Farms and country grain elevators buy and sell corn, soybeans and wheat on moisture and test weight (bulk density). At harvest a truck waits on each result, and the people who test are not laboratory staff. They need a benchtop grain moisture analyzer: pour in a sample, choose the crop, read moisture, temperature and test weight on a screen, and take a printed ticket. The machine does the rest by itself. Spent grain must come out at the front, without lifting the machine. Flax and canola will follow, so small seed must not leak.

The room is indoors, dusty, unheated and dry. Staff check the scale with their own weight. Volume is 2,000 a year. This is a mid-priced product: cost matters, but a reading that buyer and seller both trust matters more.

| Need | Target or limit |
|---|---|
| Size, everything included | 400 wide, 380 deep, 550 mm high at most |
| Mass | 10 kg at most |
| Grain measured per test | 0.35 L or more |
| Sample poured | 1 L at most |
| Heaviest grain | 0.8 kg/L |
| Tests before emptying | 3 or more |
| Start to reading | 30 s at most |
| Moisture | 8 to 30%, within 0.5 points of a master tester |
| Grain temperature | 0 to 40 °C |
| Pull to take out spent grain | 15 N at most |
| Shove on whatever is pushed back in | 100 N |
| Hand or scoop pressed down the inlet | 50 N |
| Check weight | 200 g, 30 mm across |
| Ticket | standard 57.5 mm thermal paper |
| Supply | separate 12 V, 5 A adapter, 5.5 x 2.5 mm plug |

The designer's answer:

**What the reading depends on**

Thirty seconds rules out drying a sample. Infrared light would read moisture but not density, and its optics suit a dearer machine. Capacitance fits: water has a permittivity near 80, dry grain about 3. The signal also changes with packing and temperature, so every test needs the same volume, the same fall, a weight and a temperature. Weight over volume then gives the test weight as well.

**A tower, with the grain falling through it**

Hopper, cell and drawer stand one above the other. Side by side they would make a lower cabinet, but would need a conveyor, which keeps grain from the last sample. The drawer's rim is 135 mm above the bench, the cell runs from 202 to 298, the hopper doors are at 372 and the brim at 498. The doors are thus always 74 mm above the cell. A chute to a bucket would save the drawer, but needs a free bench edge.

A duct of 1.5 mm galvanised sheet, 180 x 147 mm inside, surrounds the fall and leads spilled grain to the drawer. Motors, switches and main board sit outside it, away from most of the dust.

**The cell**

The cell has two channels of 32.5 x 70 x 96 mm, together 0.44 L. A 30 mm check weight fits down one of them. The live plate is buried in a circuit board between the channels, with its oscillator on the same board, neither drawn yet. Two earthed aluminium plates stand outside. Brass pillars 35 mm long alone set the spacing; the polycarbonate walls end 2 mm short of the board, and foam takes up their scatter. A thin thermistor probe stands in a window of the board.

**Filling and levelling with one motor**

The hopper holds 0.8 L to a step in its rim, 1.8 times the cell. I estimate that some 30% falls beside the cell, which still leaves 0.56 L to fill it.

A slide gate over the 60 mm outlet would have to travel 60 mm. From the outlet's edge, 30 mm off centre, it would end 90 mm out, through the duct's front or rear wall at 72 or 75 mm, or hard against a side wall at 90 mm. Two hinged doors stay inside. They are 2 mm stainless steel, hang on 4 mm pins and fall open by their own weight until about 54 mm apart. Acetal cams press their tails down to shut them. The cams' low arc spans 80 degrees, so at 6 rpm the doors stand wide open for 80/36 = 2.2 s. A foam strip shuts the 2 mm slit between them against small seed.

A crank on the camshaft swings a strike-off arm through 60 degrees. A straight scraper would need rails in the dust; the arm needs one pin, outside the duct. Its rubber wiper passes 1 mm above the rim. An error of 0.1 mm there is about 0.1% of the cell's height, so the wiper is slotted and set at assembly.

**Weighing, then letting go**

The cell hangs on a 5 kg single-point load cell behind the duct. At rest only a slack lead touches it. A cell that tips over would have to turn by more than 90 degrees, lead and all, so the floor opens instead. A spring holds it shut with 13 N at 25.5 mm, or 330 N mm. A full cell of the heaviest grain asks 3.4 N x 45.5 mm = 155 N mm, and the floor's own weight adds about 30.

A second motor lies on the floor's hinge axis. Its arm rests about 5 mm or more clear, then presses a pin on the floor and opens it 51 degrees. The board limits the motor to 860 N mm, so a stall puts 860/40 = 22 N on a load cell rated at 49 N. The open floor comes down to about 143 mm, 8 mm above the drawer's rim; this sets the height of the stack. Screws 0.05 mm above and below the live end stop overloads.

**The drawer**

It holds about 4.8 L. The machine asks for emptying after four tests, 3.2 L, because the grain lies in a heap under the floor. Neither motor runs unless the drawer presses its switch and the lid is on the hopper.

**Making 2,000 a year**

- Housings, cover, drawer, hopper, rim, lid, bezel and printer mount are injection moulded in ABS, with drafted walls of 2 to 3 mm. The parts that carry grain are an antistatic grade. This volume carries the moulds, and the curved cabinet would take many pieces in sheet.
- Frame, doors, arm, floor and electrodes are laser cut, and bent where needed, without tools of their own.
- Pins and camshaft are turned. Crank, cell block and dump arm are cut from aluminium.
- Foam and rubber are cut with steel-rule dies.

Screen, 58 mm panel printer, worm gearmotors, load cell, rod ends, switches and sockets are bought. The load cell must be the kind with four M4 threads.

**Order of assembly**

1. Build the cell round its board, then the scale.
2. Fit scale, motors, dump arm and cell to the frame, then camshaft and doors.
3. Add the front plate with the arm, the crank and link, the deck with the hopper, and the main board.
4. Screw the frame into the lower housing; set and lock the overload screws.
5. Wire up the upper housing with screen and printer, draw the lid's reed switch up through the slot in its roof, and close it. Glue the switch under the cover, then add cover, rim, lid and drawer. Calibrate.

**Check against the brief**

| Target | Verdict |
|---|---|
| Size | Met: about 353 x 337 x 519 mm of 400 x 380 x 550, over screw heads, printer, rocker and the lid's grip |
| Mass | Met: 8.7 kg of 10 |
| Grain measured | Met: 0.44 L, against 0.35 |
| Sample | Met: 0.8 L to the mark, of 1 L |
| Heaviest grain | Met: the floor's spring holds 330 N mm, against about 230 with all 0.56 L on the cell and 0.45 kg/s x 1.8 m/s x 45.5 mm = 37 from its fall |
| Small seed | To be tested: foam shuts the slit between the doors, but 1 mm stays open under the outlet, about as thin as flax; if seed leaks there, the outlet needs a foam edge |
| Tests before emptying | Four by volume; the heap's shape is to be tested |
| 30 s | To be tested: filling and levelling take 10 s, which leaves 20 s to settle and measure |
| Moisture and grain temperature | To be tested, as is the test weight; the oscillator's values need tuning on a first board |
| Pull | 9 N over about the first 150 mm: (25 N grain + 5 N drawer) x 0.3. Beyond that, unless the hand carries it, the drawer's front sinks about 7 mm onto the bench, which leaves the pull near 9 N; to be tested. Past the bench's edge only the rails would hold it, and the pull would exceed 15 N: the machine must stand a drawer's length, 270 mm, back from the edge, or it needs slides that bear the drawer all the way out |
| 100 N shove | To be tested; the two rear stops see about 4 MPa |
| 50 N down the inlet | To be tested: pressed at the slit, a cam takes 50 x 43/14 = 154 N, most of which can reach the motor's shaft bearing. The motor's maker must allow that load, or the rear wall needs a bush too |
| Check weight | Met: 32.5 mm channel for 30 mm |
| Ticket | Met: the printer takes 57.5 mm paper |
| Supply | Met: 48 W of 60 W, and a 5.5 x 2.5 mm socket |
| Dusty, unheated room | Not shown: the arm's slot and the scale's windows let dust out of the duct and need shields; the bought units must suit the room's lowest temperature, still to be asked of the buyer |
| Cost | Not costed; parts and moulds must be priced before release |

**What I accept**

- The check weight has no seat. It goes down on a wire hook, with the doors stopped open.
- No sensor sees a full hopper. If the scale sees no heap come off, the fill is refused as short.
- Through an open mouth, fingers could reach the doors while the cams shut them. So a lid stands over the rim, and a magnet in its nose holds a reed switch closed, 4 mm away under the cover. With the lid off, or its nose not to the front, the switch is open and both motors stop. The lid comes off for every pour, so a test is refused if the switch never opened. This costs the staff two more movements per test, lid off and lid on.
- The adapter's own limit guards against a short, but a fault that draws just under 5 A stays below it and could overheat a thin lead. So each supply branch on the main board, which is drawn bare, has a slow fuse. A fuse can pass 1.5 times its rating for an hour, and the lead must carry that.
  - Each motor draws 0.3 A and has 1 A; its 0.14 mm² leads carry 2 A.
  - The screen draws 2.5/5 = 0.5 A and has 1 A; the printer draws at most (48 - 2.5)/12 = 3.8 A and has 4 A. Both have 0.34 mm² supply cores that carry 6 A.
  - Cell, scale and switches share 0.5 A.
  - Only the 0.5 mm² leads from the power socket lie ahead of the fuses, and they carry the adapter's full 5 A.
- The overload screws stop force, not twist. A hard knock in transport could bend the load cell, so the cell travels wedged in foam, which isn't in the model yet.

design.py (build123d, millimetres) builds the pieces and their assembly, and ends with product, the parts list, where each made piece names the folder of its shop programs. Its other words: bodies: what moves as one, the first standing still; joins: how the copies of a body hold; joints: a tree, each at 0 in the pose drawn; holds_by: the pair that keeps a setting, or hand, or load; stops: copies that meet at the end of a range; loops: pins that close a linkage; followers: pushed along until they touch; springs: their two ends; cables: drawn only; order: each copy with the way it comes from, and how far; show: about six seconds of the product at work; comes_out: pulls right out; carries: the load of its use; yearly: how many are made in a year; spec: the ratings, loads, sizes and flows of such a product. Part 1 of 3:

FILE: design.py
import math
from functools import cache

from build123d import *


# Cabinet. The origin lies on the bench, under the middle of the hopper and the cell.
FOOT_H, SEAM_Z, FLAT_Z, TOP_Z, HEIGHT = 3, 183, 286, 441, 471
HALF_W, BAND_W, FRONT = 175, 99, -185
BACK = 135
WALL, THIN = 3, 2.5
DRAFT, SIDE_DRAFT, TUB_DRAFT, TILT = 1, 0.6, 1.2, 8
SIDE_BOW, WING_BOW, BAND_STEP, TOP_STEP = 5, 2, 4, 2.5
CORNER_R, EDGE_R, BASE_R, BAND_R, BAND_CROWN, WING_CROWN = 17, 16, 4, 3.5, 1600, 1700
LIP_IN, LIP_H, LIP_PLAY, SEAM_GAP = 1.7, 3, 0.2, 0.5  # lap joints
STRAP, STRAP_Z, STRAP_PITCH, STRAP_Y = (16, 31), SEAM_Z + LIP_H / 2, 20, (-125, 85)  # straps that screw the two housings together
FEET = [(x, y) for x in (-145, 145) for y in (-155, 105)]
TOWER_D, TOWERS = 28, [(x, y) for x in (-122, 122) for y in (-50, 35)]
RUNNER_X, RUNNER_H, RIB_T, RIB_H = 85, 1.2, 2, 9
PORT_Z, SWITCH_X, POWER_X, DATA_X, PORT_T = 70, -35, 0, 30, 2  # rear sockets
ROCKER_CUT, SOCKET_D, SOCKET_FLATS, SOCKET_PLAY = (19.2, 13), 12, 11, 0.2  # standard rocker switch and M12 sockets
SEAT_R, SEAT_Z, MOUTH_R, RIM_Z, WELL_D, COVER_SCREW_R = 82, 468, 63, 498, 9.5, 73  # hopper rim and its seat
FILL_Z = 486  # the fill mark, a step in the rim at 0.8 L
LID_Z, LID_NOSE, GRIP = HEIGHT + 1, (-90, 15), (70, 20, 18)  # the lid's foot, the place and width of the nose for its magnet, and its grip
LID_PASS = (-125, -18)  # slot in the upper housing's roof, through which the lid's switch reaches the cover

# Drawer
DRAWER_Z, DRAWER_TOP, DRAWER_PLAY = FOOT_H + WALL + RUNNER_H, 135, 0.8
DRAWER_BACK, LEAD_L, LEAD_UNDER, LEAD_SIDE, LEAD_OVER = 84, 30, 10, 6, 4  # the rear end tapers all round to find its opening
STOP_X, STOP_H, KEY_H, KEY_L = 70, 16, 4.5, 16  # rear stops, and keys that halt a drawer put in back to front
SENSE_X, POST_D, POST_H = -40, 5, 12  # posts of the drawer's switch
RECESS_R, RECESS_DEPTH, RECESS_Z, RECESS_EDGE = 76, 110, 98.5, 5
HANDLE_W, HANDLE_DEPTH, HANDLE_Z, HANDLE_R = 23, 26, 10, 9
BRACE_X, BRACE_T, BRACE_H, BRACE_L = 18, 1.4, 16, 99  # ribs that carry the handle

# Screen, badge and printer
SCREEN_Z, SCREEN, GLASS, GLASS_Z, GLASS_T = 345.5, (154, 86), (165, 100), 3, 2.5
BEZEL, BEZEL_H, BEZEL_T = (184, 118), 7, 2
BOSS_D, BOSS_FLOOR, BOSSES = 5.8, BEZEL_H - 1.4, [(x, y) for x in (-70, 70) for y in (-54.5, 54.5)]
GASKET, GASKET_WINDOW, GASKET_T, BOARD_T = (GLASS[0] - 1, GLASS[1] - 1, 2), (SCREEN[0] + 2, SCREEN[1] + 2, 1), 3, 1.6
BADGE_Z, BADGE, BADGE_T = 422.5, (75, 33, 3), 0.5
PRINTER_Z, PRINTER_TILT, MOUNT, MOUNT_H = 236, 10, (119, 74), 6.5
PRINTER, PRINTER_CUT, PRINTER_FACE = (111, 65), (103, 57), 5  # standard 58 mm panel printer and its cut-out
PAPER_X, PAPER_DOOR, PAPER_HINGE, WEDGE_W = -4.5, (68, 52), (-29, 3.5), 6
LATCH_AT, LAMP_AT, KEY_AT = (34.5, 13), (43.5, -10.5), (43.5, -22)

# Frame: a duct that leads all grain into the drawer
SHEET, PLATE_T, M2_HOLE, M3_HOLE, M4_HOLE, M3_CLINCH, M4_CLINCH = 1.5, 2, 2.4, 3.4, 4.5, 4.2, 5.4
SLOT, LONG_SLOT = 1, 2  # travel of the slots in which the load motor, and its switch and the wiper, are set
DUCT_W, DUCT_FRONT, DUCT_BACK, BASE_Z, PLATE_TOP = 90, -72, 75, DRAWER_TOP + 3, TOP_Z - 24
CHEEK, REAR, FACE = DUCT_W + SHEET, DUCT_BACK + SHEET, DUCT_FRONT - SHEET  # outer faces
PLATE_SCREWS, DECK_SCREWS = [(-62, 160), (-62, 403)], [(y, TOP_Z - 12) for y in (-45, 45)]
RAIL_X, RAIL_W, RAIL_END = 104.5, 20, -172
GROMMET_D, GROMMET_AT, CLIP_H = 20, (58, 245), 4  # the cell lead's plug passes this hole
MAIN_BOARD, MAIN_AT, MAIN_LIFT = (100, 140), (-3, 262), 10
MAIN_HOLES = [(x, y) for x in (-45, 45) for y in (-65, 0, 65)]
PLUGS = {"power": (-43, -53), "dump motor": (-43, -39), "dump switch": (-43, -27), "cell": (-43, -13), "load cell": (-43, 14),
         "load motor": (-43, 30), "data": (-43, 47), "printer": (43, -48), "screen": (43, 17), "load switch": (43, 34), "drawer switch": (43, -20), "lid switch": (15, 62)}

# Hopper, doors and camshaft
DOOR_Z, DOOR_GAP, DOOR_Y, DOOR_DROP, DOOR_TAIL, DOOR_LIP, DOOR_HEEL = 372, 1, 44, 9, 18, 11, 8
DOOR_RANGE = [-1.4, 58]  # from the hopper's outlet to the cam's low arc, where the doors stand 60 apart
DOOR_SLIT, SEAL, SEAL_T = 2, (90, 4, 1), 3
OUTLET, THROAT_H, HOPPER_R, FLANGE_R, HOPPER_SCREW_R = 60, 10, 52, 65, 60.5
PIN_D, PIN_HOLE, PIN_END, END_PLAY = 4, 4.2, 2, 0.4
GROOVE_D, GROOVE_W, CLIP_T = 3.2, 0.65, 0.6  # for DIN 6799 3.2
CAM_X, CAM_Y, CAM_R, CAM_LOW, CAM_W, HUB_D, HUB_L = 48, 64, 28, 10, 8, 18, 16
CAM_DWELL, CAM_LAG = 80, 20  # the doors stand wide open from 160 to 240 degrees of the turn, for 2.2 s; a full hopper empties in 1 s
CAM_Z, CAM_BORE, CROSS_PIN, CROSS_L, CROSS_AT = DOOR_Z + CAM_R, 12.1, 3, 16, 12
SHAFT_D, JOURNAL_D, BUSH_D, SHAFT_BORE, BORE_DRILL = 12, 7.97, 10, 14, 5.8
SHAFT_BACK, SHAFT_SHOULDER, SET_SCREW_Y = DUCT_BACK - 1, FACE + 5, DUCT_BACK - 7
MOTOR_SHAFT, MOTOR_BORE, MOTOR_FLAT, MOTOR_OUT = 6, 6.02, 2.5, 14
MOTOR_HOLES = [(x, y) for x in (-25, 8) for y in (-9, 9)]

# Strike-off arm
THROW, CRANK_T, NOSE_R, CRANK_Y, CRANK_FLAT, FLAT_L = 10, 10, 6, FACE - 1.5, 3.2, 9
SHAFT_FRONT = CRANK_Y - CRANK_T
PIVOT_Y, PIVOT_HOLE, LEVER, YOKE_W = -110, 4.1, 20, 24
ARM_L, ARM_W, BLADE_X, BLADE_L, BLADE_H, ARM_LIFT = 153, 10, 5, 80, 14, 26
WIPER, WIPER_T, WIPER_GAP, WIPER_HOLES = (BLADE_L, 23, 1), 2, 1, [(x, 5) for x in (-30, 0, 30)]
BALL_W, BALL_SPACER, ROD_END_L, THRUST_L = 6, 3, 21, 8
SWING = math.degrees(math.asin(THROW / LEVER))
LEVER_Z = CAM_Z - BALL_W / 2 - BALL_SPACER
BRACKET_Z, BRACKET_TOP, BRACKET_W, BRACKET_SCREWS = 338, LEVER_Z - PLATE_T - THRUST_L, 50, [(x, 364) for x in (-17, 17)]
CRANK_BALL = Vector(CAM_X + THROW, SHAFT_FRONT - BALL_SPACER - BALL_W / 2, CAM_Z)
LEVER_BALL = Vector(THROW, PIVOT_Y + LEVER * math.cos(math.radians(SWING)), CAM_Z)
LINK_WAY = (LEVER_BALL - CRANK_BALL).normalized()

# Cell, 2 x 32.5 x 70 x 96 mm = 0.44 L, and its scale
CELL_Z, CELL_H, CELL_L, PILLAR_L, GABLE = 250, 96, 70, 35, 55
CELL_FOOT, ARM_Z = CELL_Z - CELL_H / 2, CELL_Z + CELL_H / 2 + ARM_LIFT
CELL_W = BOARD_T / 2 + PILLAR_L
GASKET_GAP, GASKET_IN, GASKET_WEB, GASKET_R = 2, 0.4, 3.2, 1  # the walls end short of the centre electrode, and squeeze its gaskets by a third
TIE_Y, HINGE_Z, FLOOR_PASS, PILLAR_PASS, WASHER_T = 45.5, -28, 5, 6.6, 0.4
TIES = [(y, z) for y in (-TIE_Y, TIE_Y) for z in (-16, 28)]
CELL_PLUG, PLUG_PASS, LEAD_HOLE = (TIE_Y, -3), (9, 14, 2), 5
PROBE_D, PROBE_L, PROBE_TIP, PROBE_MIDDLE, PROBE_WINDOW, PROBE_PADS = 1.5, 20, (-20, -8), (-24, -8), (18, 16), (-41, -4)
BLOCK, BLOCK_Y, BLOCK_Z, WINDOW_GAP = (25, 16), 92, 336, 3  # high enough that neither the heap nor its overflow reaches the rear wall's windows
DOWEL_D, DOWEL_L, DOWEL_HOLE, DOWEL_PITCH, DOWEL_IN = 3, 12, 3.02, 18, 6
BEAM, BEAM_L, BEAM_PITCH, BEAM_SPAN = 12.7, 80, 15, 55  # standard single-point load cell
BEAM_TOP = BLOCK_Z - BLOCK[1] / 2 - PLATE_T
SHELF, SHELF_T, SHELF_L, SHELF_Z = 30, 4, 90, BEAM_TOP - BEAM - PLATE_T
STOP_GAP = 0.05  # both overload screws are set with a feeler and locked once the frame is screwed in
SHELF_X, SHELF_DROP, STOP_Z = (18, BEAM_SPAN + 10), 18, BLOCK_Z + BLOCK[1] / 2 + 5  # a second bracket, upside down at STOP_Z, holds the upper stop
SHELF_SCREWS = [(x, SHELF_Z - SHELF_DROP) for x in SHELF_X] + [(-x, STOP_Z + SHELF_DROP) for x in SHELF_X]

# Cell floor, and the arm that turns about its hinge and presses it open
FLOOR_W, FLOOR_TAIL, LIFTER_D, LIFTER_L, LIFTER_AT = CELL_W + PLATE_T + 0.5, 22.5, 8, 46, (-40, -11)
FLOOR_HINGE, FLOOR_REACH = Vector(0, TIE_Y, CELL_Z + HINGE_Z), TIE_Y + CELL_L / 2 + THIN
FLOOR_STOP = 56.5  # the arm opens the floor by 51 degrees; a hand can pull it on until its tail meets a screw's head
FLOOR_GAP = 0.7  # left at the hinge, so that the far edge always shuts first
FLOOR_PLACE = Pos(FLOOR_HINGE) * Rot(-math.degrees(FLOOR_GAP / FLOOR_REACH), 0, 0)
DUMP_BAR, DUMP_L, DUMP_REST, DUMP_RANGE, DUMP_STOP_R = (16, 10), 48, 16, [-6, 65], 26  # at rest it stands 9 clear of the pin
MAGNET_D, MAGNET_H, MAGNET_R, REED, REED_HOLES = 10, 5, 32, (23, 14, 6), [(x, -8) for x in (-7, 7)]
REED_RISE, REED_WINDOW = 9, (6.4, 21, 1)  # the magnet's pole faces the reed's lower end, and never reaches its dead middle
SPRING_D, SPRING_WIRE, SPRING_X, TOP_POST, LOW_POST = 12, 1.2, -CELL_W - 11, (20, 41), (-25.5, -10)
SPRING_TOP = Vector(SPRING_X, TOP_POST[0], CELL_Z + TOP_POST[1])
SPRING_LOW = (FLOOR_PLACE * Pos(SPRING_X, *LOW_POST)).position
SPRING_L = (SPRING_TOP - SPRING_LOW).length + M3_CLINCH  # inside its hooks, which lie round the posts' far sides

LIMIT_HINGE, LIMIT_ROLLER, LIMIT_PRESSED, LIMIT_T, LIMIT_HOLES = (-8.6, 7.6), (7.1, 12), 14.4, 6.4, (-4.75, 4.75)

X, Y, Z = Vector(1, 0, 0), Vector(0, 1, 0), Vector(0, 0, 1)
UP, DOWN = (Align.CENTER, Align.CENTER, Align.MIN), (Align.CENTER, Align.CENTER, Align.MAX)
CUT = Mode.SUBTRACT


def slope(angle):
    return math.tan(math.radians(angle))


def at(point, axis=Z, along=None):
    """A place: z points along axis, and x along the other direction."""
    return Plane(origin=point, z_dir=axis, x_dir=along).location


def front(z):
    """The band's front: drafted below the seam; above it an arc that runs into the flat for the screen."""
    if z < SEAM_Z:
        return FRONT + (SEAM_Z - z) * slope(SIDE_DRAFT)
    start, end = math.radians(SIDE_DRAFT), math.radians(TILT)
    radius = (FLAT_Z - SEAM_Z) / (math.sin(end) - math.sin(start))
    turn = math.asin(math.sin(start) + (min(z, FLAT_Z) - SEAM_Z) / radius)
    return FRONT + radius * (math.cos(start) - math.cos(turn)) + max(z - FLAT_Z, 0) * slope(TILT)


def back(z):
    return BACK - abs(z - SEAM_Z) * slope(DRAFT)


def band(z):
    return BAND_W - abs(z - SEAM_Z) * slope(SIDE_DRAFT)


def side(z):
    rise = z - SEAM_Z
    return HALF_W + rise * slope(TUB_DRAFT) if rise < 0 else HALF_W - rise * slope(SIDE_DRAFT) - SIDE_BOW * (rise / (TOP_Z - SEAM_Z)) ** 4


def drawer_back(z):
    return DRAWER_BACK + (z - FOOT_H - WALL - STOP_H) * slope(DRAFT)


def on_side(hand, y, z, reach):
    """On the inside of a side wall, which it touches this far above and below z. Its x points up."""
    low, high = side(z - reach) - WALL, side(z + reach) - WALL
    return at((hand * (low + high) / 2, y, z), (-hand * 2 * reach, 0, high - low), (hand * (high - low), 0, 2 * reach))


def on_front(z, tilt=TILT, proud=0):
    return at((0, front(z) - proud, z), (0, -1, slope(tilt)), X)


def on_back(x):
    return at((x, back(PORT_Z), PORT_Z), (0, 1, -slope(DRAFT)), X) * Pos(0, 0, PORT_T - WALL)


def ring(radius, start):
    return [(radius * math.cos(math.radians(start + 90 * k)), radius * math.sin(math.radians(start + 90 * k))) for k in range(4)]


SCREEN_PLACE, PRINTER_PLACE = on_front(SCREEN_Z), on_front(PRINTER_Z, PRINTER_TILT, MOUNT_H)
SCREEN_SEAT = -WALL * math.cos(math.radians(TILT))
COVER_SCREWS, HOPPER_SCREWS = ring(COVER_SCREW_R, 45), ring(HOPPER_SCREW_R, 0)
STRAPS = [on_side(s, y, STRAP_Z, STRAP[1] / 2) for s in (-1, 1) for y in STRAP_Y]
LOW_TIES, HIGH_TIES = [[at((s * side(z), y, z), (s, 0, lean)) for s in (-1, 1) for y in STRAP_Y]
                       for z, lean in ((STRAP_Z - STRAP_PITCH / 2, -slope(TUB_DRAFT)), (STRAP_Z + STRAP_PITCH / 2, slope(SIDE_DRAFT)))]
DRAWER_RAMP = at((0, drawer_back(DRAWER_TOP) - LEAD_L, DRAWER_TOP), (0, LEAD_OVER, LEAD_L))
MOTORS = [at((CAM_X, REAR, CAM_Z), -Y, X), at(FLOOR_HINGE + X * CHEEK, -X, -Z)]
LIMITS = [at((CAM_X + THROW + NOSE_R + LIMIT_PRESSED, FACE, CAM_Z - LIMIT_ROLLER[0]), -Y, Z),
          at((SENSE_X, drawer_back(FOOT_H + WALL + POST_H + 1.4) + LIMIT_PRESSED, FOOT_H + WALL + POST_H), Z, -X)]
DUMP_PLACE = at(FLOOR_HINGE + X * (CHEEK - MOTOR_OUT + DUMP_BAR[1]), -X, -Y) * Rot(0, 0, DUMP_REST)
DUMP_STOPS = [(DUMP_PLACE * Rot(0, 0, -turn) * Pos(DUMP_STOP_R, s * (DUMP_BAR[0] + M3_CLINCH) / 2)).position for turn, s in zip(DUMP_RANGE, (1, -1))]
MAGNET_PLACE = DUMP_PLACE * Pos(MAGNET_R, 0)
REED_PLACE = at((CHEEK, MAGNET_PLACE.position.Y, MAGNET_PLACE.position.Z + REED_RISE), X, -Z)
LID_MAGNET, LID_REED = Pos(0, LID_NOSE[0], LID_Z), at((0, LID_NOSE[0] - REED_RISE, HEIGHT - WALL - 0.05), -Z, -Y)
ARM_PLACE = Pos(0, PIVOT_Y, ARM_Z) * Rot(0, 0, -SWING)
ON_BLADE = at((BLADE_X, ARM_L - BLADE_L / 2, WIPER_GAP - ARM_LIFT + WIPER[1] / 2), X, Y)
MAIN_PLACE = at((-DUCT_W - MAIN_LIFT, *MAIN_AT), -X, -Y)
CELL_BOARD = at((BOARD_T / 2, 0, CELL_Z), -X, -Y)
FRONT_CLIPS = [at((x, FACE, PLATE_TOP + 11), -Y, X) for x in (75, 0, -75)]
REAR_CLIPS = [at((x, REAR, z), Y, X) for x, z in ((-65, CAM_Z), (60, 262), (-65, 262), (60, 225), (-65, 225))]
PORT_CLIPS = [on_back(-75) * at((0, -rise, -PORT_T), -Z, X) for rise in (25, 50, -25)]
HOOD_CLIPS = [on_side(-1, y, 225, 8) for y in (-145, -100)]


# ---- Mouldings

def wing_plan(z, inset):
    w, y0, y1 = side(z) - inset, front(z) + BAND_STEP + inset, back(z) - BAND_STEP - inset
    with BuildSketch() as plan:
        with BuildLine():
            ThreePointArc((-w, y0 + WING_BOW), (0, y0 - WING_BOW / 2), (w, y0 + WING_BOW))
            Polyline((w, y0 + WING_BOW), (w, y1), (-w, y1), (-w, y0 + WING_BOW))
        make_face()
        fillet(plan.vertices(), CORNER_R - inset)
    return plan.sketch


def band_plan(z, inset):
    with BuildSketch() as plan:
        with Locations((0, (front(z) + back(z)) / 2)):
            RectangleRounded(2 * (band(z) - inset), back(z) - front(z) - 2 * inset, BAND_R - inset)
    return plan.sketch


def seam(z, inset, foot, height):
    """The cabinet's outline at z as a low prism, for the lips and rebates of the lap joints."""
    with BuildPart() as prism:
        with BuildSketch(Plane.XY.offset(foot)):
            add([wing_plan(z, inset), band_plan(z, inset)])
        extrude(amount=height)
    return prism.part


@cache
def lower_form(inset):
    with BuildPart() as form:
        for plan in (wing_plan, band_plan):
            for z in (FOOT_H + inset, SEAM_Z / 2, SEAM_Z):
                with BuildSketch(Plane.XY.offset(z)):
                    add(plan(z, inset))
            loft()
            if plan is wing_plan:
                fillet(form.faces().sort_by(Axis.Z)[0].edges(), BASE_R - inset)
        with BuildSketch(Plane.XY.offset(BASE_Z - WALL + inset)):  # hollow towers for the frame
            with Locations(*TOWERS):
                Circle(TOWER_D / 2 - WALL + inset)
        extrude(amount=-BASE_Z, taper=-2, mode=CUT)
    return form.part


@cache
def band_form(inset):
    top, middle = HEIGHT + 5, (SEAM_Z + FLAT_Z) / 2
    with BuildPart() as form:
        with BuildSketch(Plane.YZ):
            with BuildLine():
                ThreePointArc(*[(front(z) + inset, z) for z in (SEAM_Z, middle, FLAT_Z)])
                Polyline(*[(front(z) + inset, z) for z in (FLAT_Z, top)], *[(back(z) - inset, z) for z in (top, SEAM_Z)], (FRONT + inset, SEAM_Z))
            make_face()
        extrude(amount=BAND_W + 1, both=True)
        with BuildSketch(Plane.XZ):
            Polygon(*[(band(z) - inset, z) for z in (SEAM_Z, top)], *[(inset - band(z), z) for z in (top, SEAM_Z)], align=None)
            with Locations((0, HEIGHT - BAND_CROWN)):
                Circle(BAND_CROWN - inset, mode=Mode.INTERSECT)
        extrude(amount=-FRONT + 5, both=True, mode=Mode.INTERSECT)
        fillet([e for e in form.faces().sort_by(Axis.Z)[-1].edges() if abs(e.center().X) < 1], EDGE_R + BAND_STEP - inset)
        flanks = form.faces().sort_by(Axis.X)
        fillet([e for e in flanks[0].edges() + flanks[-1].edges() if e.center().Z > SEAM_Z + 1], BAND_R - inset)
    return form.part


@cache
def upper_form(inset):
    """Upper housing and cover as one body: the two wings, and the band that runs up the front and over the top."""
    with BuildPart() as form:
        for k in range(7):
            z = SEAM_Z + k * (HEIGHT - SEAM_Z) / 6
            with BuildSketch(Plane.XY.offset(z)):
                add(wing_plan(z, inset))
        loft()
        with Locations((0, 0, HEIGHT - TOP_STEP - WING_CROWN)):
            Cylinder(WING_CROWN - inset, 500, rotation=(90, 0, 0), mode=Mode.INTERSECT)
        fillet(form.faces().sort_by(Axis.Z)[-1].edges(), EDGE_R - inset)
        add(band_form(inset))
    return form.part


def roof_step(inset):
    """The raised middle of the upper housing's roof, which lies on the deck."""
    with BuildPart() as step:
        with BuildSketch(Plane.XY.offset(TOP_Z + WALL - inset)):
            RectangleRounded(206 - 2 * inset, 196 - 2 * inset, 15 - inset)
        extrude(amount=-WALL, taper=-55)
    return step.part


def socket_neck(play=0):
    """Two flats keep a socket from turning."""
    with BuildSketch() as neck:
        Circle((SOCKET_D + play) / 2)
        Rectangle(2 * SOCKET_D, SOCKET_FLATS + play, mode=Mode.INTERSECT)
    return neck.sketch


def tie_holes(shell, places):
    """The holes for the straps' screws are drilled after moulding."""
    with BuildPart() as drilled:
        add(shell)
        with Locations(*places):
            Hole(M3_HOLE / 2, 2 * WALL)
    return drilled.part

def lower_blank():
    floor, sill = FOOT_H + WALL, DRAWER_TOP + DRAWER_PLAY
    with BuildPart() as tub:
        add([lower_form(0), seam(SEAM_Z, LIP_IN, SEAM_Z, LIP_H)])
        add([lower_form(WALL), seam(SEAM_Z, WALL, SEAM_Z, LIP_H)], mode=CUT)
        with BuildSketch(Plane.XZ.offset(-front(floor) - 10)):  # drawer opening
            Polygon(*[(band(z) + 0.3, z) for z in (floor, sill)], *[(-band(z) - 0.3, z) for z in (sill, floor)], align=None)
        extrude(amount=20, mode=CUT)
        guide, start = band(floor) + 0.3 + RIB_T / 2, front(floor) + 15
        for xs, y0, y1, width, height, taper in (
                ((-RUNNER_X, RUNNER_X), start, DRAWER_BACK - LEAD_L, WALL, RUNNER_H, 5),  # runners
                ((-guide, guide), start, DRAWER_BACK, RIB_T, RIB_H, DRAFT),  # guides
                ((-RUNNER_X, RUNNER_X), DRAWER_BACK - KEY_L, DRAWER_BACK, RIB_T, KEY_H, DRAFT),  # keys
                ((-STOP_X, STOP_X), drawer_back(floor), DRAWER_BACK + 25, RIB_T, STOP_H, DRAFT)):  # rear stops
            with BuildSketch(Plane.XY.offset(floor)):
                with Locations(*[(x, (y0 + y1) / 2) for x in xs]):
                    Rectangle(width, y1 - y0)
            extrude(amount=height, taper=taper)
        with Locations(*[LIMITS[1] * Pos(x, 0) for x in LIMIT_HOLES]):  # posts for the drawer's switch
            Cone(POST_D / 2 + 0.25, POST_D / 2, POST_H, align=DOWN)
            Cone(0.78, 0.9, POST_H - 1, align=DOWN, mode=CUT)
        with Locations(*[(x, y, BASE_Z) for x, y in TOWERS]):
            Hole(M4_HOLE / 2, 2 * WALL)
        with BuildSketch(Plane(on_back(0))):  # sunk field for the switch and sockets
            RectangleRounded(110, 34, 5)
        extrude(amount=2, taper=-30, mode=CUT)
        with BuildSketch(Plane.XZ.offset(-back(PORT_Z))):
            with Locations((SWITCH_X, PORT_Z)):
                Rectangle(*ROCKER_CUT)
            with Locations((POWER_X, PORT_Z), (DATA_X, PORT_Z)):
                add(socket_neck(SOCKET_PLAY))
        extrude(amount=2 * WALL, both=True, mode=CUT)
    return tub.part


def make_lower_housing():
    return tie_holes(lower_blank(), LOW_TIES)

@cache
def upper_room():
    with BuildPart() as room:
        add(upper_form(WALL))
        split(bisect_by=Plane.XY.offset(TOP_Z - WALL), keep=Keep.BOTTOM)
        add(roof_step(WALL))
    return room.part


def upper_blank():
    with BuildPart() as hood:
        add(upper_form(0))
        split(bisect_by=Plane.XY.offset(TOP_Z), keep=Keep.BOTTOM)
        split(bisect_by=Plane.XY.offset(SEAM_Z + SEAM_GAP))
        add([roof_step(0), seam(TOP_Z + LIP_H, LIP_IN, TOP_Z, LIP_H) - seam(TOP_Z + LIP_H, WALL + 0.2, TOP_Z, LIP_H)])
        add(seam(SEAM_Z, LIP_IN - LIP_PLAY, SEAM_Z, LIP_H), mode=CUT)
        add(upper_room(), mode=CUT)
        with BuildSketch(Plane.XZ.offset(-FRONT + 5)):
            with Locations((0, SCREEN_Z - 0.2)):  # screen window, notched for the bezel's bosses
                Rectangle(GLASS[0] + 2, GLASS[1] + 1.5)
                with Locations(*{(x, 0) for x, y in BOSSES}):
                    SlotOverall(2 * BOSSES[-1][1] + BOSS_D, BOSS_D + 0.6, rotation=90)
            with Locations((0, PRINTER_Z - 1.5)):
                Rectangle(PRINTER_CUT[0] + 0.6, PRINTER_CUT[1] + 2)
        extrude(amount=-50, mode=CUT)
        with Locations((*LID_PASS, TOP_Z)):
            Box(8, 16, 3 * WALL, mode=CUT)
        with Locations((0, 0, TOP_Z + WALL)):
            Hole(FLANGE_R + 1, 2 * WALL)
            with Locations(*COVER_SCREWS):
                Hole(M4_HOLE / 2, 2 * WALL)
    return hood.part


def make_upper_housing():
    return tie_holes(upper_blank(), HIGH_TIES)


@cache
def cover_form(inset):
    with BuildPart() as form:
        add(upper_form(inset))
        split(bisect_by=Plane.XY.offset(TOP_Z + SEAM_GAP))
        with BuildSketch(Plane.XY.offset(SEAT_Z - inset)):  # seat for the hopper rim
            Circle(SEAT_R + inset)
        extrude(amount=10, taper=-10, mode=CUT)
        with BuildSketch(Plane.XY.offset(TOP_Z + 2 * WALL - inset)):  # screw wells
            with Locations(*COVER_SCREWS):
                Circle(WELL_D / 2 + inset * 2 / 3)
        extrude(amount=HEIGHT - TOP_Z, taper=-DRAFT, mode=CUT)
    return form.part


def make_top_cover():
    with BuildPart() as cover:
        add(cover_form(0))
        add(seam(TOP_Z + LIP_H, LIP_IN - LIP_PLAY, TOP_Z, LIP_H), mode=CUT)
        add(cover_form(WALL), mode=CUT)
        with Locations((0, 0, HEIGHT)):
            Hole(MOUTH_R - 1, 10)
            with Locations(*COVER_SCREWS):
                Hole(M4_HOLE / 2, HEIGHT - TOP_Z)
    return cover.part


def make_hopper_rim():
    """A funnel that lifts out for cleaning. Its origin is the middle of its seat."""
    foot, top, neck = TOP_Z + 1 - SEAT_Z, RIM_Z - SEAT_Z, HOPPER_R - 2
    mark = Vector(neck - THIN + (MOUTH_R + 0.3 - neck + THIN) * (FILL_Z - SEAT_Z - foot) / (top - foot), FILL_Z - SEAT_Z)
    with BuildPart() as rim:
        with BuildSketch(Plane.XZ) as section:
            with BuildLine():
                Polyline((neck - THIN, foot), (neck, foot), (MOUTH_R + 2.1, top - THIN), (SEAT_R - 8, top - THIN), (SEAT_R - 0.5 - THIN, 0),
                         (SEAT_R - 0.5, 0), (SEAT_R - 0.5, 1), (SEAT_R - 6.1, top), (MOUTH_R + 0.3, top), mark + (0.4, 0.3), mark - (0.2, 0.3), close=True)
            make_face()
            fillet(section.vertices().group_by(Axis.Y)[-2], 2)
            fillet(section.vertices().group_by(Axis.Y)[-1], 2 + THIN)
        revolve(axis=Axis.Z)
    return rim.part


def make_lid():
    """It stands on the hopper rim. Its nose holds a magnet over the switch under the cover. Its origin is the middle of its foot."""
    rise, (nose_y, nose_w) = RIM_Z - LID_Z, LID_NOSE
    with BuildPart() as lid:
        Cone(SEAT_R + 2.35, SEAT_R - 3.1, rise + THIN, align=UP)
        fillet(lid.faces().sort_by(Axis.Z)[-1].edges(), 2)
        with BuildSketch():
            with Locations((0, nose_y + nose_w / 2 + 1)):
                SlotOverall(2 * nose_w + 2, nose_w, rotation=90)
        extrude(amount=MAGNET_H + THIN, taper=DRAFT)
        with BuildSketch(Plane.XY.offset(rise + THIN)):
            SlotOverall(GRIP[0], GRIP[1])
        extrude(amount=GRIP[2], taper=3)
        Cone(SEAT_R - 0.2, SEAT_R - 5.2, rise, align=UP, mode=CUT)
        with BuildSketch(Plane.XY.offset(rise)):  # the grip is hollow
            SlotOverall(GRIP[0] - 2 * THIN, GRIP[1] - 2 * THIN)
        extrude(amount=GRIP[2], taper=3, mode=CUT)
        with Locations((0, nose_y, 0)):
            Cone(MAGNET_D / 2 + 0.1, MAGNET_D / 2 + 0.05, MAGNET_H, align=UP, mode=CUT)
    return lid.part


@cache
def drawer_form(inset):
    nose = front(RECESS_Z)
    with BuildPart() as recess:
        with BuildSketch(Plane.XY.offset(RECESS_Z + inset)):
            with Locations((0, nose)):
                SlotOverall(2 * (RECESS_DEPTH + inset), 2 * (RECESS_R + inset), rotation=90)
        extrude(amount=-RECESS_Z - inset, taper=-SIDE_DRAFT)
        with BuildSketch(Plane.XY.offset(RECESS_Z + inset)):  # the handle hangs from the recess's roof
            with Locations((0, nose + 0.5 + HANDLE_DEPTH / 2)):
                RectangleRounded(HANDLE_W + 1 - 2 * inset, HANDLE_DEPTH - 2 * inset, HANDLE_R - inset)
        extrude(amount=HANDLE_Z - RECESS_Z, taper=SIDE_DRAFT + 0.4, mode=CUT)
        fillet(recess.faces().filter_by(Plane.XY).sort_by(Axis.Z)[1].edges(), HANDLE_R - 2 - inset)
        fillet(recess.faces().sort_by(Axis.Z)[-1].edges(), RECESS_EDGE + inset)
    with BuildPart() as form:
        for z in (DRAWER_Z + inset, DRAWER_TOP):
            y0, y1 = front(z) + inset, drawer_back(z) - inset
            with BuildSketch(Plane.XY.offset(z)):
                with Locations((0, (y0 + y1) / 2)):
                    RectangleRounded(2 * (band(z) + 0.3 - DRAWER_PLAY - inset), y1 - y0, BAND_R - inset)
        loft(ruled=True)
        fillet(form.faces().sort_by(Axis.Z)[0].edges(), BAND_R - 0.3 - inset)
        add(recess.part, mode=CUT)
        rear, flank = drawer_back(DRAWER_TOP) - LEAD_L, band(DRAWER_TOP) + 0.3 - DRAWER_PLAY
        for lead_in in (Plane((0, DRAWER_BACK - LEAD_L, DRAWER_Z), z_dir=(0, LEAD_UNDER, -LEAD_L)),
                        *[Plane((s * flank, rear, DRAWER_TOP), z_dir=(s * LEAD_L, LEAD_SIDE, -LEAD_L * slope(DRAFT))) for s in (-1, 1)]):
            split(bisect_by=lead_in.offset(-inset), keep=Keep.BOTTOM)
    return form.part


def make_drawer():
    with BuildPart() as drawer:
        add(drawer_form(0))
        add(drawer_form(THIN), mode=CUT)
        split(bisect_by=Plane(DRAWER_RAMP), keep=Keep.BOTTOM)
        with BuildSketch(Plane.XY.offset(RECESS_Z + THIN + BRACE_H)):
            with Locations(*[(x, front(RECESS_Z) + 1 + BRACE_L / 2) for x in (-BRACE_X, BRACE_X)]):
                Rectangle(BRACE_T, BRACE_L)
        extrude(amount=-BRACE_H - 1, taper=-SIDE_DRAFT)
    return drawer.part


def make_screen_bezel():
    with BuildPart() as bezel:
        with BuildSketch():
            RectangleRounded(*BEZEL, 6)
        extrude(amount=BEZEL_H, taper=3)
        fillet(bezel.faces().sort_by(Axis.Z)[-1].edges(), 2.5)
        with BuildSketch():
            RectangleRounded(BEZEL[0] - 2 * BEZEL_T, BEZEL[1] - 2 * BEZEL_T, 6 - BEZEL_T)
        extrude(amount=BEZEL_H - BEZEL_T, taper=3, mode=CUT)
        with BuildSketch(Plane.XY.offset(BEZEL_H - BEZEL_T)):
            RectangleRounded(SCREEN[0] + 1, SCREEN[1] + 1, 1)
        extrude(amount=BEZEL_T, taper=-20, mode=CUT)
        with BuildSketch(Plane.XY.offset(BEZEL_H - BEZEL_T)):  # bosses that reach through the housing
            with Locations(*BOSSES):
                Circle(BOSS_D / 2)
        extrude(amount=BEZEL_T - BEZEL_H + SCREEN_SEAT + 0.1, taper=DRAFT)
        with Locations(*[(x, y, BOSS_FLOOR) for x, y in BOSSES]):
            Cone(1.22, 1.08, 10, align=DOWN, mode=CUT)
    return bezel.part


def die_cut(outline, t, window=None, slots=()):
    with BuildPart() as sheet:
        with BuildSketch():
            RectangleRounded(*outline)
            if window:
                RectangleRounded(*window, mode=CUT)
            for place in slots:
                with Locations(place):
                    SlotCenterToCenter(LONG_SLOT, M3_HOLE, rotation=90, mode=CUT)
        extrude(amount=t)
    return sheet.part


def make_screen_gasket():
    return die_cut(GASKET, GASKET_T, GASKET_WINDOW)


def make_badge():
    return die_cut(BADGE, BADGE_T)


def make_door_seal():
    """Foam on one door's lip shuts the slit against flax and canola, whatever the pins' play."""
    return die_cut(SEAL, SEAL_T)


def make_wiper():
    """Its square edge levels the grain, and gives way to a kernel that jams on the rim."""
    return die_cut(WIPER, WIPER_T, slots=WIPER_HOLES)


def make_printer_mount():
    """A hollow wedge that tips the printer up. Its origin is the middle of its face; its rim follows the band."""
    with BuildPart() as mount:
        with BuildSketch():
            RectangleRounded(*MOUNT, 4)
        extrude(amount=-2 * MOUNT_H, taper=-2)
        fillet(mount.faces().sort_by(Axis.Z)[-1].edges(), 1.5)
        with BuildSketch(Plane.XY.offset(-BEZEL_T)):
            RectangleRounded(MOUNT[0] - 2 * BEZEL_T, MOUNT[1] - 2 * BEZEL_T, 4 - BEZEL_T)
        extrude(amount=-2 * MOUNT_H, taper=-2, mode=CUT)
        Box(PRINTER_CUT[0] + 0.4, PRINTER_CUT[1] + 0.4, 3 * BEZEL_T, mode=CUT)
        Box(PRINTER_CUT[0] + 3, WEDGE_W + 2, 3 * BEZEL_T, mode=CUT)  # the printer's wedges pass here
        add(PRINTER_PLACE.inverse() * band_form(0), mode=CUT)
    return mount.part


@cache
def hopper_form(inset):
    """The hopper's outside, or what lies inset within it. Its origin is the middle of the outlet."""
    top, half, radius = TOP_Z + THIN - DOOR_Z - DOOR_GAP, OUTLET / 2 + THIN - inset, HOPPER_R + THIN + 0.2 - inset * 1.08
    with BuildPart() as form:
        for z in (0, THROAT_H):
            with BuildSketch(Plane.XY.offset(z)):
                RectangleRounded(*[2 * (half + z * slope(2))] * 2, 8 + z * slope(2) - inset)
        with BuildSketch(Plane.XY.offset(top)):
            RectangleRounded(2 * radius, 2 * radius, radius - 2)
        loft(ruled=True)
    return form.part


def make_hopper():
    top = TOP_Z + THIN - DOOR_Z - DOOR_GAP
    with BuildPart() as hopper:
        add(hopper_form(0))
        with Locations((0, 0, top)):
            Cylinder(FLANGE_R, THIN, align=DOWN)
            with Locations(*HOPPER_SCREWS):
                Hole(M3_HOLE / 2, THIN)
        add(hopper_form(THIN), mode=CUT)
    return hopper.part


def cell_outline():
    """Gabled at both ends, so that no grain stays on the closed chambers there."""
    with BuildSketch() as outline:
        Rectangle(2 * GABLE, CELL_H)
        chamfer(outline.vertices(), GABLE - CELL_L / 2 - THIN)
    return outline.sketch


def make_cell_wall():
    """Half of the cell's body, lying on its outer face. The pillars pass through it and take the screws' force; only foam presses it."""
    with BuildPart() as wall:
        extrude(cell_outline(), amount=PILLAR_L - GASKET_GAP, taper=SIDE_DRAFT)
        with BuildSketch(Plane.XY.offset(THIN)):
            offset(cell_outline(), -THIN, kind=Kind.INTERSECTION)
            Rectangle(CELL_L + 2 * THIN, CELL_H, mode=CUT)
            Rectangle(CELL_L - 0.3, CELL_H + 10)
        extrude(amount=PILLAR_L, taper=-SIDE_DRAFT, mode=CUT)
        with BuildSketch():
            with Locations(*TIES):
                Circle(PILLAR_PASS / 2)
            with GridLocations(2 * TIE_Y, 0, 2, 1):
                with Locations((0, HINGE_Z)):
                    Circle(M4_HOLE / 2)
                with Locations((0, CELL_PLUG[1])):  # the lead's plug passes here
                    RectangleRounded(*PLUG_PASS)
        extrude(amount=THIN, mode=CUT)
    return wall.part


def chamber_plan(inset):
    """The rim of a gable's chamber, or what lies inset within it."""
    with BuildSketch() as plan:
        offset(cell_outline(), -GASKET_IN - inset, kind=Kind.INTERSECTION)
        split(bisect_by=Plane.YZ.offset(CELL_L / 2 + inset))
    return plan.sketch


def make_cell_gasket():
    """Closed-cell foam holds a wall flat on its outer electrode, whatever the wall's height, and keeps dust out of the chamber."""
    with BuildPart() as gasket:
        with BuildSketch() as frame:
            add(chamber_plan(0))
            add(chamber_plan(GASKET_WEB), mode=CUT)
            fillet(frame.vertices(), GASKET_R)
        extrude(amount=GASKET_T)
    return gasket.part


def door_cam_blank():
    """Its high arc holds a door shut; its low arc lets the door stand open."""
    with BuildPart() as cam:
        with BuildSketch() as outline:
            Circle(CAM_R)
            with Locations(*[Rot(0, 0, s * CAM_DWELL / 2) * Pos(0, CAM_LOW + CAM_R) for s in (-1, 1)]):
                Rectangle(2 * CAM_R, 2 * CAM_R, mode=CUT)
            fillet(outline.vertices().group_by(Axis.Y)[-1], CAM_LOW)
            fillet([v for v in outline.vertices() if abs(v.X) > CAM_R / 2], 4)
        extrude(amount=CAM_W, taper=SIDE_DRAFT)
        with BuildSketch(Plane.XY.offset(THIN)):
            offset(outline.sketch, -THIN)
        extrude(amount=CAM_W, taper=-DRAFT, mode=CUT)
        with BuildSketch():
            Circle(HUB_D / 2)
        extrude(amount=HUB_L, taper=SIDE_DRAFT)
        Cone(SHAFT_D / 2 - 0.3, SHAFT_D / 2 - 0.1, HUB_L, align=UP, mode=CUT)
    return cam.part


def make_door_cam():
    with BuildPart() as cam:
        add(door_cam_blank())
        Hole(CAM_BORE / 2, HUB_L)
        with Locations((0, 0, CROSS_AT)):
            Cylinder(CROSS_PIN / 2, HUB_D, rotation=(90, 0, 0), mode=CUT)
    return cam.part


# ---- Sheet pieces

def bent(points, t=SHEET):
    """The section of a sheet along this middle line, with inner bend radii of one thickness."""
    with BuildSketch() as section:
        with BuildLine():
            middle = Polyline(*points).wire()
        for hand in (Side.LEFT, Side.RIGHT):
            make_face(middle.offset_2d(t / 2, Kind.INTERSECTION, hand).edges())
        for corner in points[1:-1]:
            for k, radius in ((0, t), (-1, 2 * t)):
                pair = section.vertices().filter_by(lambda v: abs(v.distance_to(corner) - t / math.sqrt(2)) < 0.001)
                fillet(pair.sort_by_distance((middle @ 0 + middle @ 1) / 2)[k], radius)
    return section.sketch


def holes_in(place, points, plane=Plane.XZ):
    """Where a part that is fixed to an upright plate has its holes, in that plate's plane."""
    return [(p.X, p.Y) for p in (plane.to_local_coords((place * Pos(point)).position) for point in points)]

def make_frame():
    x, y, foot, nose = DUCT_W + SHEET / 2, DUCT_BACK + SHEET / 2, BASE_Z + 2 * SHEET, DUCT_FRONT + SHEET
    with BuildPart() as frame:
        with BuildSketch(Plane.XY.offset(foot)):
            add(bent([(-x, nose), (-x, y), (x, y), (x, nose)]))
        extrude(amount=TOP_Z - 3 * SHEET - foot)
        with BuildSketch(Plane.XZ.offset(-nose)):  # feet
            add(bent([(x, foot + 1), (x, BASE_Z + SHEET / 2), (TOWERS[-1][0] + 12, BASE_Z + SHEET / 2)]))
            mirror(about=Plane.YZ)
        extrude(amount=nose - TOWERS[-1][1] - 12)
        with Locations(*[(s * RAIL_X, (nose + RAIL_END) / 2, BASE_Z) for s in (-1, 1)]):  # rails over the drawer's rim keep it from tipping
            Box(RAIL_W, nose - RAIL_END, SHEET, align=UP)
        with Locations(*[(*p, BASE_Z + SHEET) for p in TOWERS]):
            Hole(M4_CLINCH / 2, SHEET)
        with BuildSketch(Plane.YZ):  # both cheeks
            with Locations(*PLATE_SCREWS, *DECK_SCREWS):
                Circle(M4_CLINCH / 2)
            with Locations((-DOOR_Y, DOOR_Z + DOOR_DROP), (DOOR_Y, DOOR_Z + DOOR_DROP)):
                Circle(PIN_HOLE / 2)
        extrude(amount=CHEEK, both=True, mode=CUT)
        with BuildSketch(Plane.YZ):  # left cheek
            with Locations(*[(MAIN_AT[0] - u, MAIN_AT[1] + v) for u, v in MAIN_HOLES]):
                Circle(M3_CLINCH / 2)
            with Locations(GROMMET_AT):
                Circle(GROMMET_D / 2)
        extrude(amount=-CHEEK, mode=CUT)
        with BuildSketch(Plane.YZ):  # right cheek
            for d, places in ((11, holes_in(MOTORS[1], [(0, 0)], Plane.YZ)), (M3_HOLE, holes_in(MOTORS[1], MOTOR_HOLES, Plane.YZ)),
                              (M3_CLINCH, holes_in(REED_PLACE, REED_HOLES, Plane.YZ) + [(p.Y, p.Z) for p in DUMP_STOPS])):
                with Locations(*places):
                    Circle(d / 2)
            with Locations(*holes_in(REED_PLACE, [(0, 0)], Plane.YZ)):  # the reed switch covers this window and sees the magnet through it
                RectangleRounded(*REED_WINDOW)
        extrude(amount=CHEEK, mode=CUT)
        with BuildSketch(Plane.XZ.offset(-REAR)):  # rear wall
            with Locations((CAM_X, CAM_Z)):
                Circle(5.5 + SLOT / 2)
            with Locations(*holes_in(MOTORS[0], MOTOR_HOLES)):
                SlotCenterToCenter(SLOT, M3_HOLE, rotation=90)
            with Locations(*SHELF_SCREWS):
                Circle(M4_CLINCH / 2)
            with Locations(*[(s * (CELL_W + PLATE_T / 2), BLOCK_Z) for s in (-1, 1)]):
                RectangleRounded(PLATE_T + 2 * WINDOW_GAP, BLOCK[1] + 2 * WINDOW_GAP, 1)
        extrude(amount=SHEET, mode=CUT)
    return frame.part


def make_front_plate():
    x, y, foot = CHEEK + SHEET / 2, FACE + SHEET / 2, BASE_Z + 3 * SHEET
    with BuildPart() as plate:
        with BuildSketch(Plane.XY.offset(foot)):
            add(bent([(-x, y + 19), (-x, y), (x, y), (x, y + 19)]))
        extrude(amount=PLATE_TOP - foot)
        with Locations((0, y, PLATE_TOP)):  # shuts the duct up to the deck
            Box(2 * (DUCT_W - 1), SHEET, TOP_Z - SHEET - PLATE_TOP, align=UP)
        with BuildSketch(Plane.YZ):
            with Locations(*PLATE_SCREWS):
                Circle(M4_HOLE / 2)
        extrude(amount=x + SHEET, both=True, mode=CUT)
        with BuildSketch(Plane.XZ.offset(-DUCT_FRONT)):
            with Locations((CAM_X, CAM_Z)):
                Circle(BUSH_D / 2)
            with Locations((0, ARM_Z + PLATE_T / 2)):  # the arm swings in this slot; its blade goes in through the notch
                RectangleRounded(72, 7, 2)
                with Locations((26, -BLADE_H / 2)):
                    RectangleRounded(9, BLADE_H + 6, 2)
            with Locations(*BRACKET_SCREWS):
                Circle(M4_CLINCH / 2)
            with Locations(*holes_in(LIMITS[0], [(u, 0) for u in LIMIT_HOLES])):
                SlotCenterToCenter(LONG_SLOT, M2_HOLE)
        extrude(amount=SHEET, mode=CUT)
    return plate.part


def make_deck():
    x, z = CHEEK + SHEET / 2, TOP_Z - SHEET / 2
    with BuildPart() as deck:
        with BuildSketch(Plane.XZ):
            add(bent([(-x, PLATE_TOP + 3), (-x, z), (x, z), (x, PLATE_TOP + 3)]))
        extrude(amount=-DUCT_FRONT, both=True)
        with BuildSketch(Plane.YZ):
            with Locations(*DECK_SCREWS):
                Circle(M4_HOLE / 2)
        extrude(amount=x + SHEET, both=True, mode=CUT)
        with BuildSketch(Plane.XY.offset(TOP_Z)):
            Circle(HOPPER_R + 3)
            with Locations(*HOPPER_SCREWS):
                Circle(M3_CLINCH / 2)
            with Locations(*COVER_SCREWS):
                Circle(M4_CLINCH / 2)
        extrude(amount=-SHEET, mode=CUT)
    return deck.part


def make_door():
    """A channel that hangs from its pin, which is the x axis. The cam bears on the bend of its heel."""
    x, z, tip, tail = DUCT_W - 0.5 - PLATE_T / 2, -DOOR_DROP - PLATE_T / 2, (DOOR_SLIT + PLATE_T) / 2 - DOOR_Y, DOOR_TAIL - PLATE_T / 2
    toe, heel = tip + 2 * PLATE_T, tail - 2 * PLATE_T
    with BuildPart() as door:
        with BuildSketch(Plane.XZ.offset(-toe)):
            add(bent([(-x, 6), (-x, z), (x, z), (x, 6)], PLATE_T))
        extrude(amount=toe - heel)
        fillet(door.edges().filter_by(Axis.X).group_by(Axis.Z)[-1], 5)
        with BuildSketch(Plane.YZ):
            add(bent([(tip, z - DOOR_LIP), (tip, z), (tail, z), (tail, z - DOOR_HEEL)], PLATE_T))
        extrude(amount=x - 2.5 * PLATE_T, both=True)
        Cylinder(PIN_HOLE / 2, 2 * DUCT_W, rotation=(0, 90, 0), mode=CUT)
    return door.part

def make_strike_off_arm():
    """A yoke on an upright pin: its top is the lever, its bottom the arm, from whose blade the wiper hangs."""
    low, high, web, edge = PLATE_T / 2, LEVER_Z - ARM_Z - PLATE_T / 2, -12, BLADE_X - 2 * PLATE_T
    with BuildPart() as arm:
        with BuildSketch(Plane.YZ):
            add(bent([(ARM_L, low), (web, low), (web, high), (LEVER + 6, high)], PLATE_T))
        extrude(amount=YOKE_W / 2, both=True)
        with BuildSketch():
            Polygon((YOKE_W / 2, web - PLATE_T), (YOKE_W / 2, 0), (edge, ARM_L / 3), (edge, ARM_L), (edge - ARM_W, ARM_L), (edge - ARM_W, ARM_L / 3),
                    (-YOKE_W / 2, 0), (-YOKE_W / 2, web - PLATE_T), align=None)
        extrude(amount=high + PLATE_T, mode=Mode.INTERSECT)
        with BuildSketch(Plane.XZ.offset(-ARM_L)):
            add(bent([(0, low), (BLADE_X - low, low), (BLADE_X - low, -BLADE_H)], PLATE_T))
        extrude(amount=BLADE_L)
        Hole(PIVOT_HOLE / 2, high + PLATE_T)
        with Locations((0, LEVER, high)):
            Hole(1.6, PLATE_T)
        with Locations(*[ON_BLADE * Pos(p) for p in WIPER_HOLES]):
            Hole(M3_HOLE / 2, PLATE_T)
    return arm.part


def make_pivot_bracket():
    """Its origin lies on the pivot's axis."""
    y, low, high, nose = FACE - PIVOT_Y - PLATE_T / 2, PLATE_T / 2, BRACKET_TOP - BRACKET_Z - PLATE_T / 2, -7.5
    half = [(4, nose), (BRACKET_W / 2, y - 4 * PLATE_T), (BRACKET_W / 2, y + PLATE_T)]
    with BuildPart() as bracket:
        with BuildSketch(Plane.YZ):
            add(bent([(nose, low), (y, low), (y, high), (nose, high)], PLATE_T))
        extrude(amount=BRACKET_W / 2, both=True)
        with BuildSketch() as plan:
            Polygon(*half, *[(-u, v) for u, v in half[::-1]], align=None)
            fillet(plan.vertices().group_by(Axis.Y)[0], 4)
        extrude(amount=high + PLATE_T, mode=Mode.INTERSECT)
        Hole(PIVOT_HOLE / 2, high + PLATE_T)
        with BuildSketch(Plane.XZ.offset(-y)):
            with Locations(*[(x, z - BRACKET_Z) for x, z in BRACKET_SCREWS]):
                Circle(M4_HOLE / 2)
        extrude(amount=PLATE_T, both=True, mode=CUT)
    return bracket.part


def make_outer_electrode():
    """A grounded plate. Its arm rises behind the cell and reaches through the duct's rear wall to the scale."""
    rim, eave, level = CELL_H / 2, CELL_L / 2 + THIN, BLOCK_Z - CELL_Z
    high, low, end, elbow = level + BLOCK[1] / 2, level - BLOCK[1] / 2, BLOCK_Y + BLOCK[0] / 2 + 2, DUCT_BACK - 4
    with BuildPart() as plate:
        with BuildSketch() as outline:
            Polygon((-eave, 1.5 - rim), (eave, 1.5 - rim), (GABLE, GABLE - eave - rim), (GABLE, rim - 18), (elbow, low), (end, low), (end, high), (elbow - 12, high),
                    (eave + 5, rim - 5), (eave, rim), (-eave, rim), (-GABLE, rim + eave - GABLE), (-GABLE, GABLE - eave - rim), align=None)
            fillet(outline.vertices(), 2)
            for d, places in ((M3_HOLE, TIES), (PIN_HOLE, [(TIE_Y, HINGE_Z)]), (LEAD_HOLE, [CELL_PLUG]), (M3_CLINCH, [TOP_POST]), (M4_HOLE, [(BLOCK_Y, level)]),
                              (DOWEL_HOLE, [(BLOCK_Y + s * DOWEL_PITCH / 2, level) for s in (-1, 1)])):
                with Locations(*places):
                    Circle(d / 2, mode=CUT)
            with Locations(CELL_PLUG):  # the finished lead is laid in through this slit
                Rectangle(GABLE, 3.2, align=(Align.MIN, Align.CENTER), mode=CUT)
        extrude(amount=PLATE_T)
    return plate.part


def make_cell_floor():
    """It hangs from its pin, which is the x axis. The dump arm presses down the pin on its right cheek."""
    x, z, near = FLOOR_W + PLATE_T / 2, CELL_FOOT - FLOOR_GAP - FLOOR_HINGE.Z, CELL_L / 2 + THIN - TIE_Y
    far, root = -FLOOR_REACH, z + PLATE_T
    with BuildPart() as floor:
        with BuildSketch(Plane.XZ.offset(-far)):
            add(bent([(-x, root + 1), (-x, z - PLATE_T / 2), (x, z - PLATE_T / 2), (x, root + 1)], PLATE_T))
        extrude(amount=far - near)
        with BuildSketch(Plane.YZ.offset(FLOOR_W), Plane.YZ.offset(-FLOOR_W - PLATE_T)) as cheek:
            Polygon((far, root), (near, root), (near, root + 4), (FLOOR_TAIL, root + 4), (FLOOR_TAIL, -2), (2, 7), (-6, 7), (-16, -4), (far, -4), align=None)
            fillet([v for v in cheek.vertices() if v.Y > root + 1], 3)
            Circle(PIN_HOLE / 2, mode=CUT)
        extrude(amount=PLATE_T)
        for d, place in ((4, (x, *LIFTER_AT)), (M3_CLINCH, (-x, *LOW_POST))):
            with Locations(at(place, X)):
                Hole(d / 2, PLATE_T)
    return floor.part


def make_beam_spacer():
    with BuildPart() as spacer:
        with BuildSketch():
            RectangleRounded(BEAM_PITCH + 11, BEAM, 2)
            with GridLocations(BEAM_PITCH, 0, 2, 1):
                Circle(M4_HOLE / 2, mode=CUT)
        extrude(amount=PLATE_T)
    return spacer.part


def make_seam_strap():
    with BuildPart() as strap:
        with BuildSketch():
            RectangleRounded(*STRAP[::-1], 4)
            with GridLocations(STRAP_PITCH, 0, 2, 1):
                Circle(M3_CLINCH / 2, mode=CUT)
        extrude(amount=SHEET)
    return strap.part


# ---- Machined pieces and boards

DOOR_PIN, FLOOR_PIN = [(2 * (w + END_PLAY + GROOVE_W + PIN_END), [PIN_END, 2 * (w + END_PLAY) + GROOVE_W + PIN_END])
                       for w in (CHEEK, FLOOR_W + PLATE_T)]  # length, and where the grooves begin
PIVOT_FOOT = ARM_Z - 3
PIVOT_PIN = (LEVER_Z + 0.1 + GROOVE_W + PIN_END - PIVOT_FOOT, [BRACKET_Z - END_PLAY - GROOVE_W - PIVOT_FOOT, LEVER_Z + 0.1 - PIVOT_FOOT])
CROSS_HOLES = [Rot(0, 0, CAM_LAG) * at((0, 0, s * (CAM_Y - CROSS_AT) - SHAFT_FRONT), -Y) for s in (-1, 1)]
BREAK, LIFTER_TAP, BLOCK_TAP = 0.4, 10, 10


def grooved_pin(length, grooves):
    with BuildPart() as pin:
        Cylinder(PIN_D / 2, length, align=UP)
        chamfer(pin.edges().filter_by(GeomType.CIRCLE), BREAK)
        with BuildSketch(*[Plane.XY.offset(z) for z in grooves]):
            Circle(PIN_D)
            Circle(GROOVE_D / 2, mode=CUT)
        extrude(amount=GROOVE_W, mode=CUT)
    return pin.part


def make_door_pin():
    return grooved_pin(*DOOR_PIN)


def make_floor_pin():
    return grooved_pin(*FLOOR_PIN)


def make_pivot_pin():
    return grooved_pin(*PIVOT_PIN)


def make_lifter_pin():
    with BuildPart() as pin:
        Cylinder(LIFTER_D / 2, LIFTER_L, align=UP)
        chamfer(pin.edges().filter_by(GeomType.CIRCLE), BREAK)
        with Locations((0, 0, LIFTER_L)):
            Hole(2, LIFTER_TAP)
            Hole(1.65, LIFTER_TAP + 2)
    return pin.part


def make_camshaft():
    length, shoulder = SHAFT_BACK - SHAFT_FRONT, SHAFT_SHOULDER - SHAFT_FRONT
    with BuildPart() as shaft:
        Cylinder(JOURNAL_D / 2, shoulder, align=UP)
        with Locations((0, 0, length)):
            Cylinder(SHAFT_D / 2, length - shoulder, align=DOWN)
        ends = shaft.edges().filter_by(GeomType.CIRCLE).sort_by(Axis.Z)
        chamfer([ends[0], ends[-1]], BREAK)
        with Locations((0, 0, length)):
            Hole(MOTOR_BORE / 2, SHAFT_BORE)
            Hole(BORE_DRILL / 2, SHAFT_BORE + 0.6)
        with Locations(*CROSS_HOLES):
            Hole(CROSS_PIN / 2, SHAFT_D)
        with Locations((0, -CRANK_FLAT - 1)):  # flat for the crank's set screw
            Box(JOURNAL_D, 2, FLAT_L, align=UP, mode=CUT)
        with Locations(at((0, 0, SET_SCREW_Y - SHAFT_FRONT), X)):
            Cylinder(1.5, SHAFT_D, align=UP, mode=CUT)
    return shaft.part


def make_crank():
    """Its nose carries the link and presses the home switch."""
    lean = (HUB_D / 2 - NOSE_R) / THROW
    across = math.sqrt(1 - lean ** 2)
    with BuildPart() as crank:
        with BuildSketch():
            Circle(HUB_D / 2)
            with Locations((THROW, 0)):
                Circle(NOSE_R)
            Polygon(*[(x + r * lean, s * r * across) for x, r, s in ((0, HUB_D / 2, -1), (THROW, NOSE_R, -1), (THROW, NOSE_R, 1), (0, HUB_D / 2, 1))], align=None)
        extrude(amount=CRANK_T)
        Hole(4, CRANK_T)
        with Locations((THROW, 0)):
            Hole(1.5, CRANK_T)
        with Locations(at((0, 0, CRANK_T / 2), Y)):
            Cylinder(1.5, HUB_D, align=UP, mode=CUT)
    return crank.part


def make_dump_arm():
    """It drives the floor directly, so that even at stall it puts only 860 N mm / 40 mm = 22 N on the 49 N load cell."""
    w, t = DUMP_BAR
    with BuildPart() as arm:
        with Locations(((DUMP_L - w / 2) / 2, 0)):
            Box(DUMP_L + w / 2, w, t, align=UP)
        Hole(MOTOR_BORE / 2, t)
        with Locations(at((0, 0, t / 2), Y)):
            Cylinder(1.5, w, align=UP, mode=CUT)
        with Locations((MAGNET_R, 0)):
            Hole(MAGNET_D / 2 + 0.05, MAGNET_H)
    return arm.part
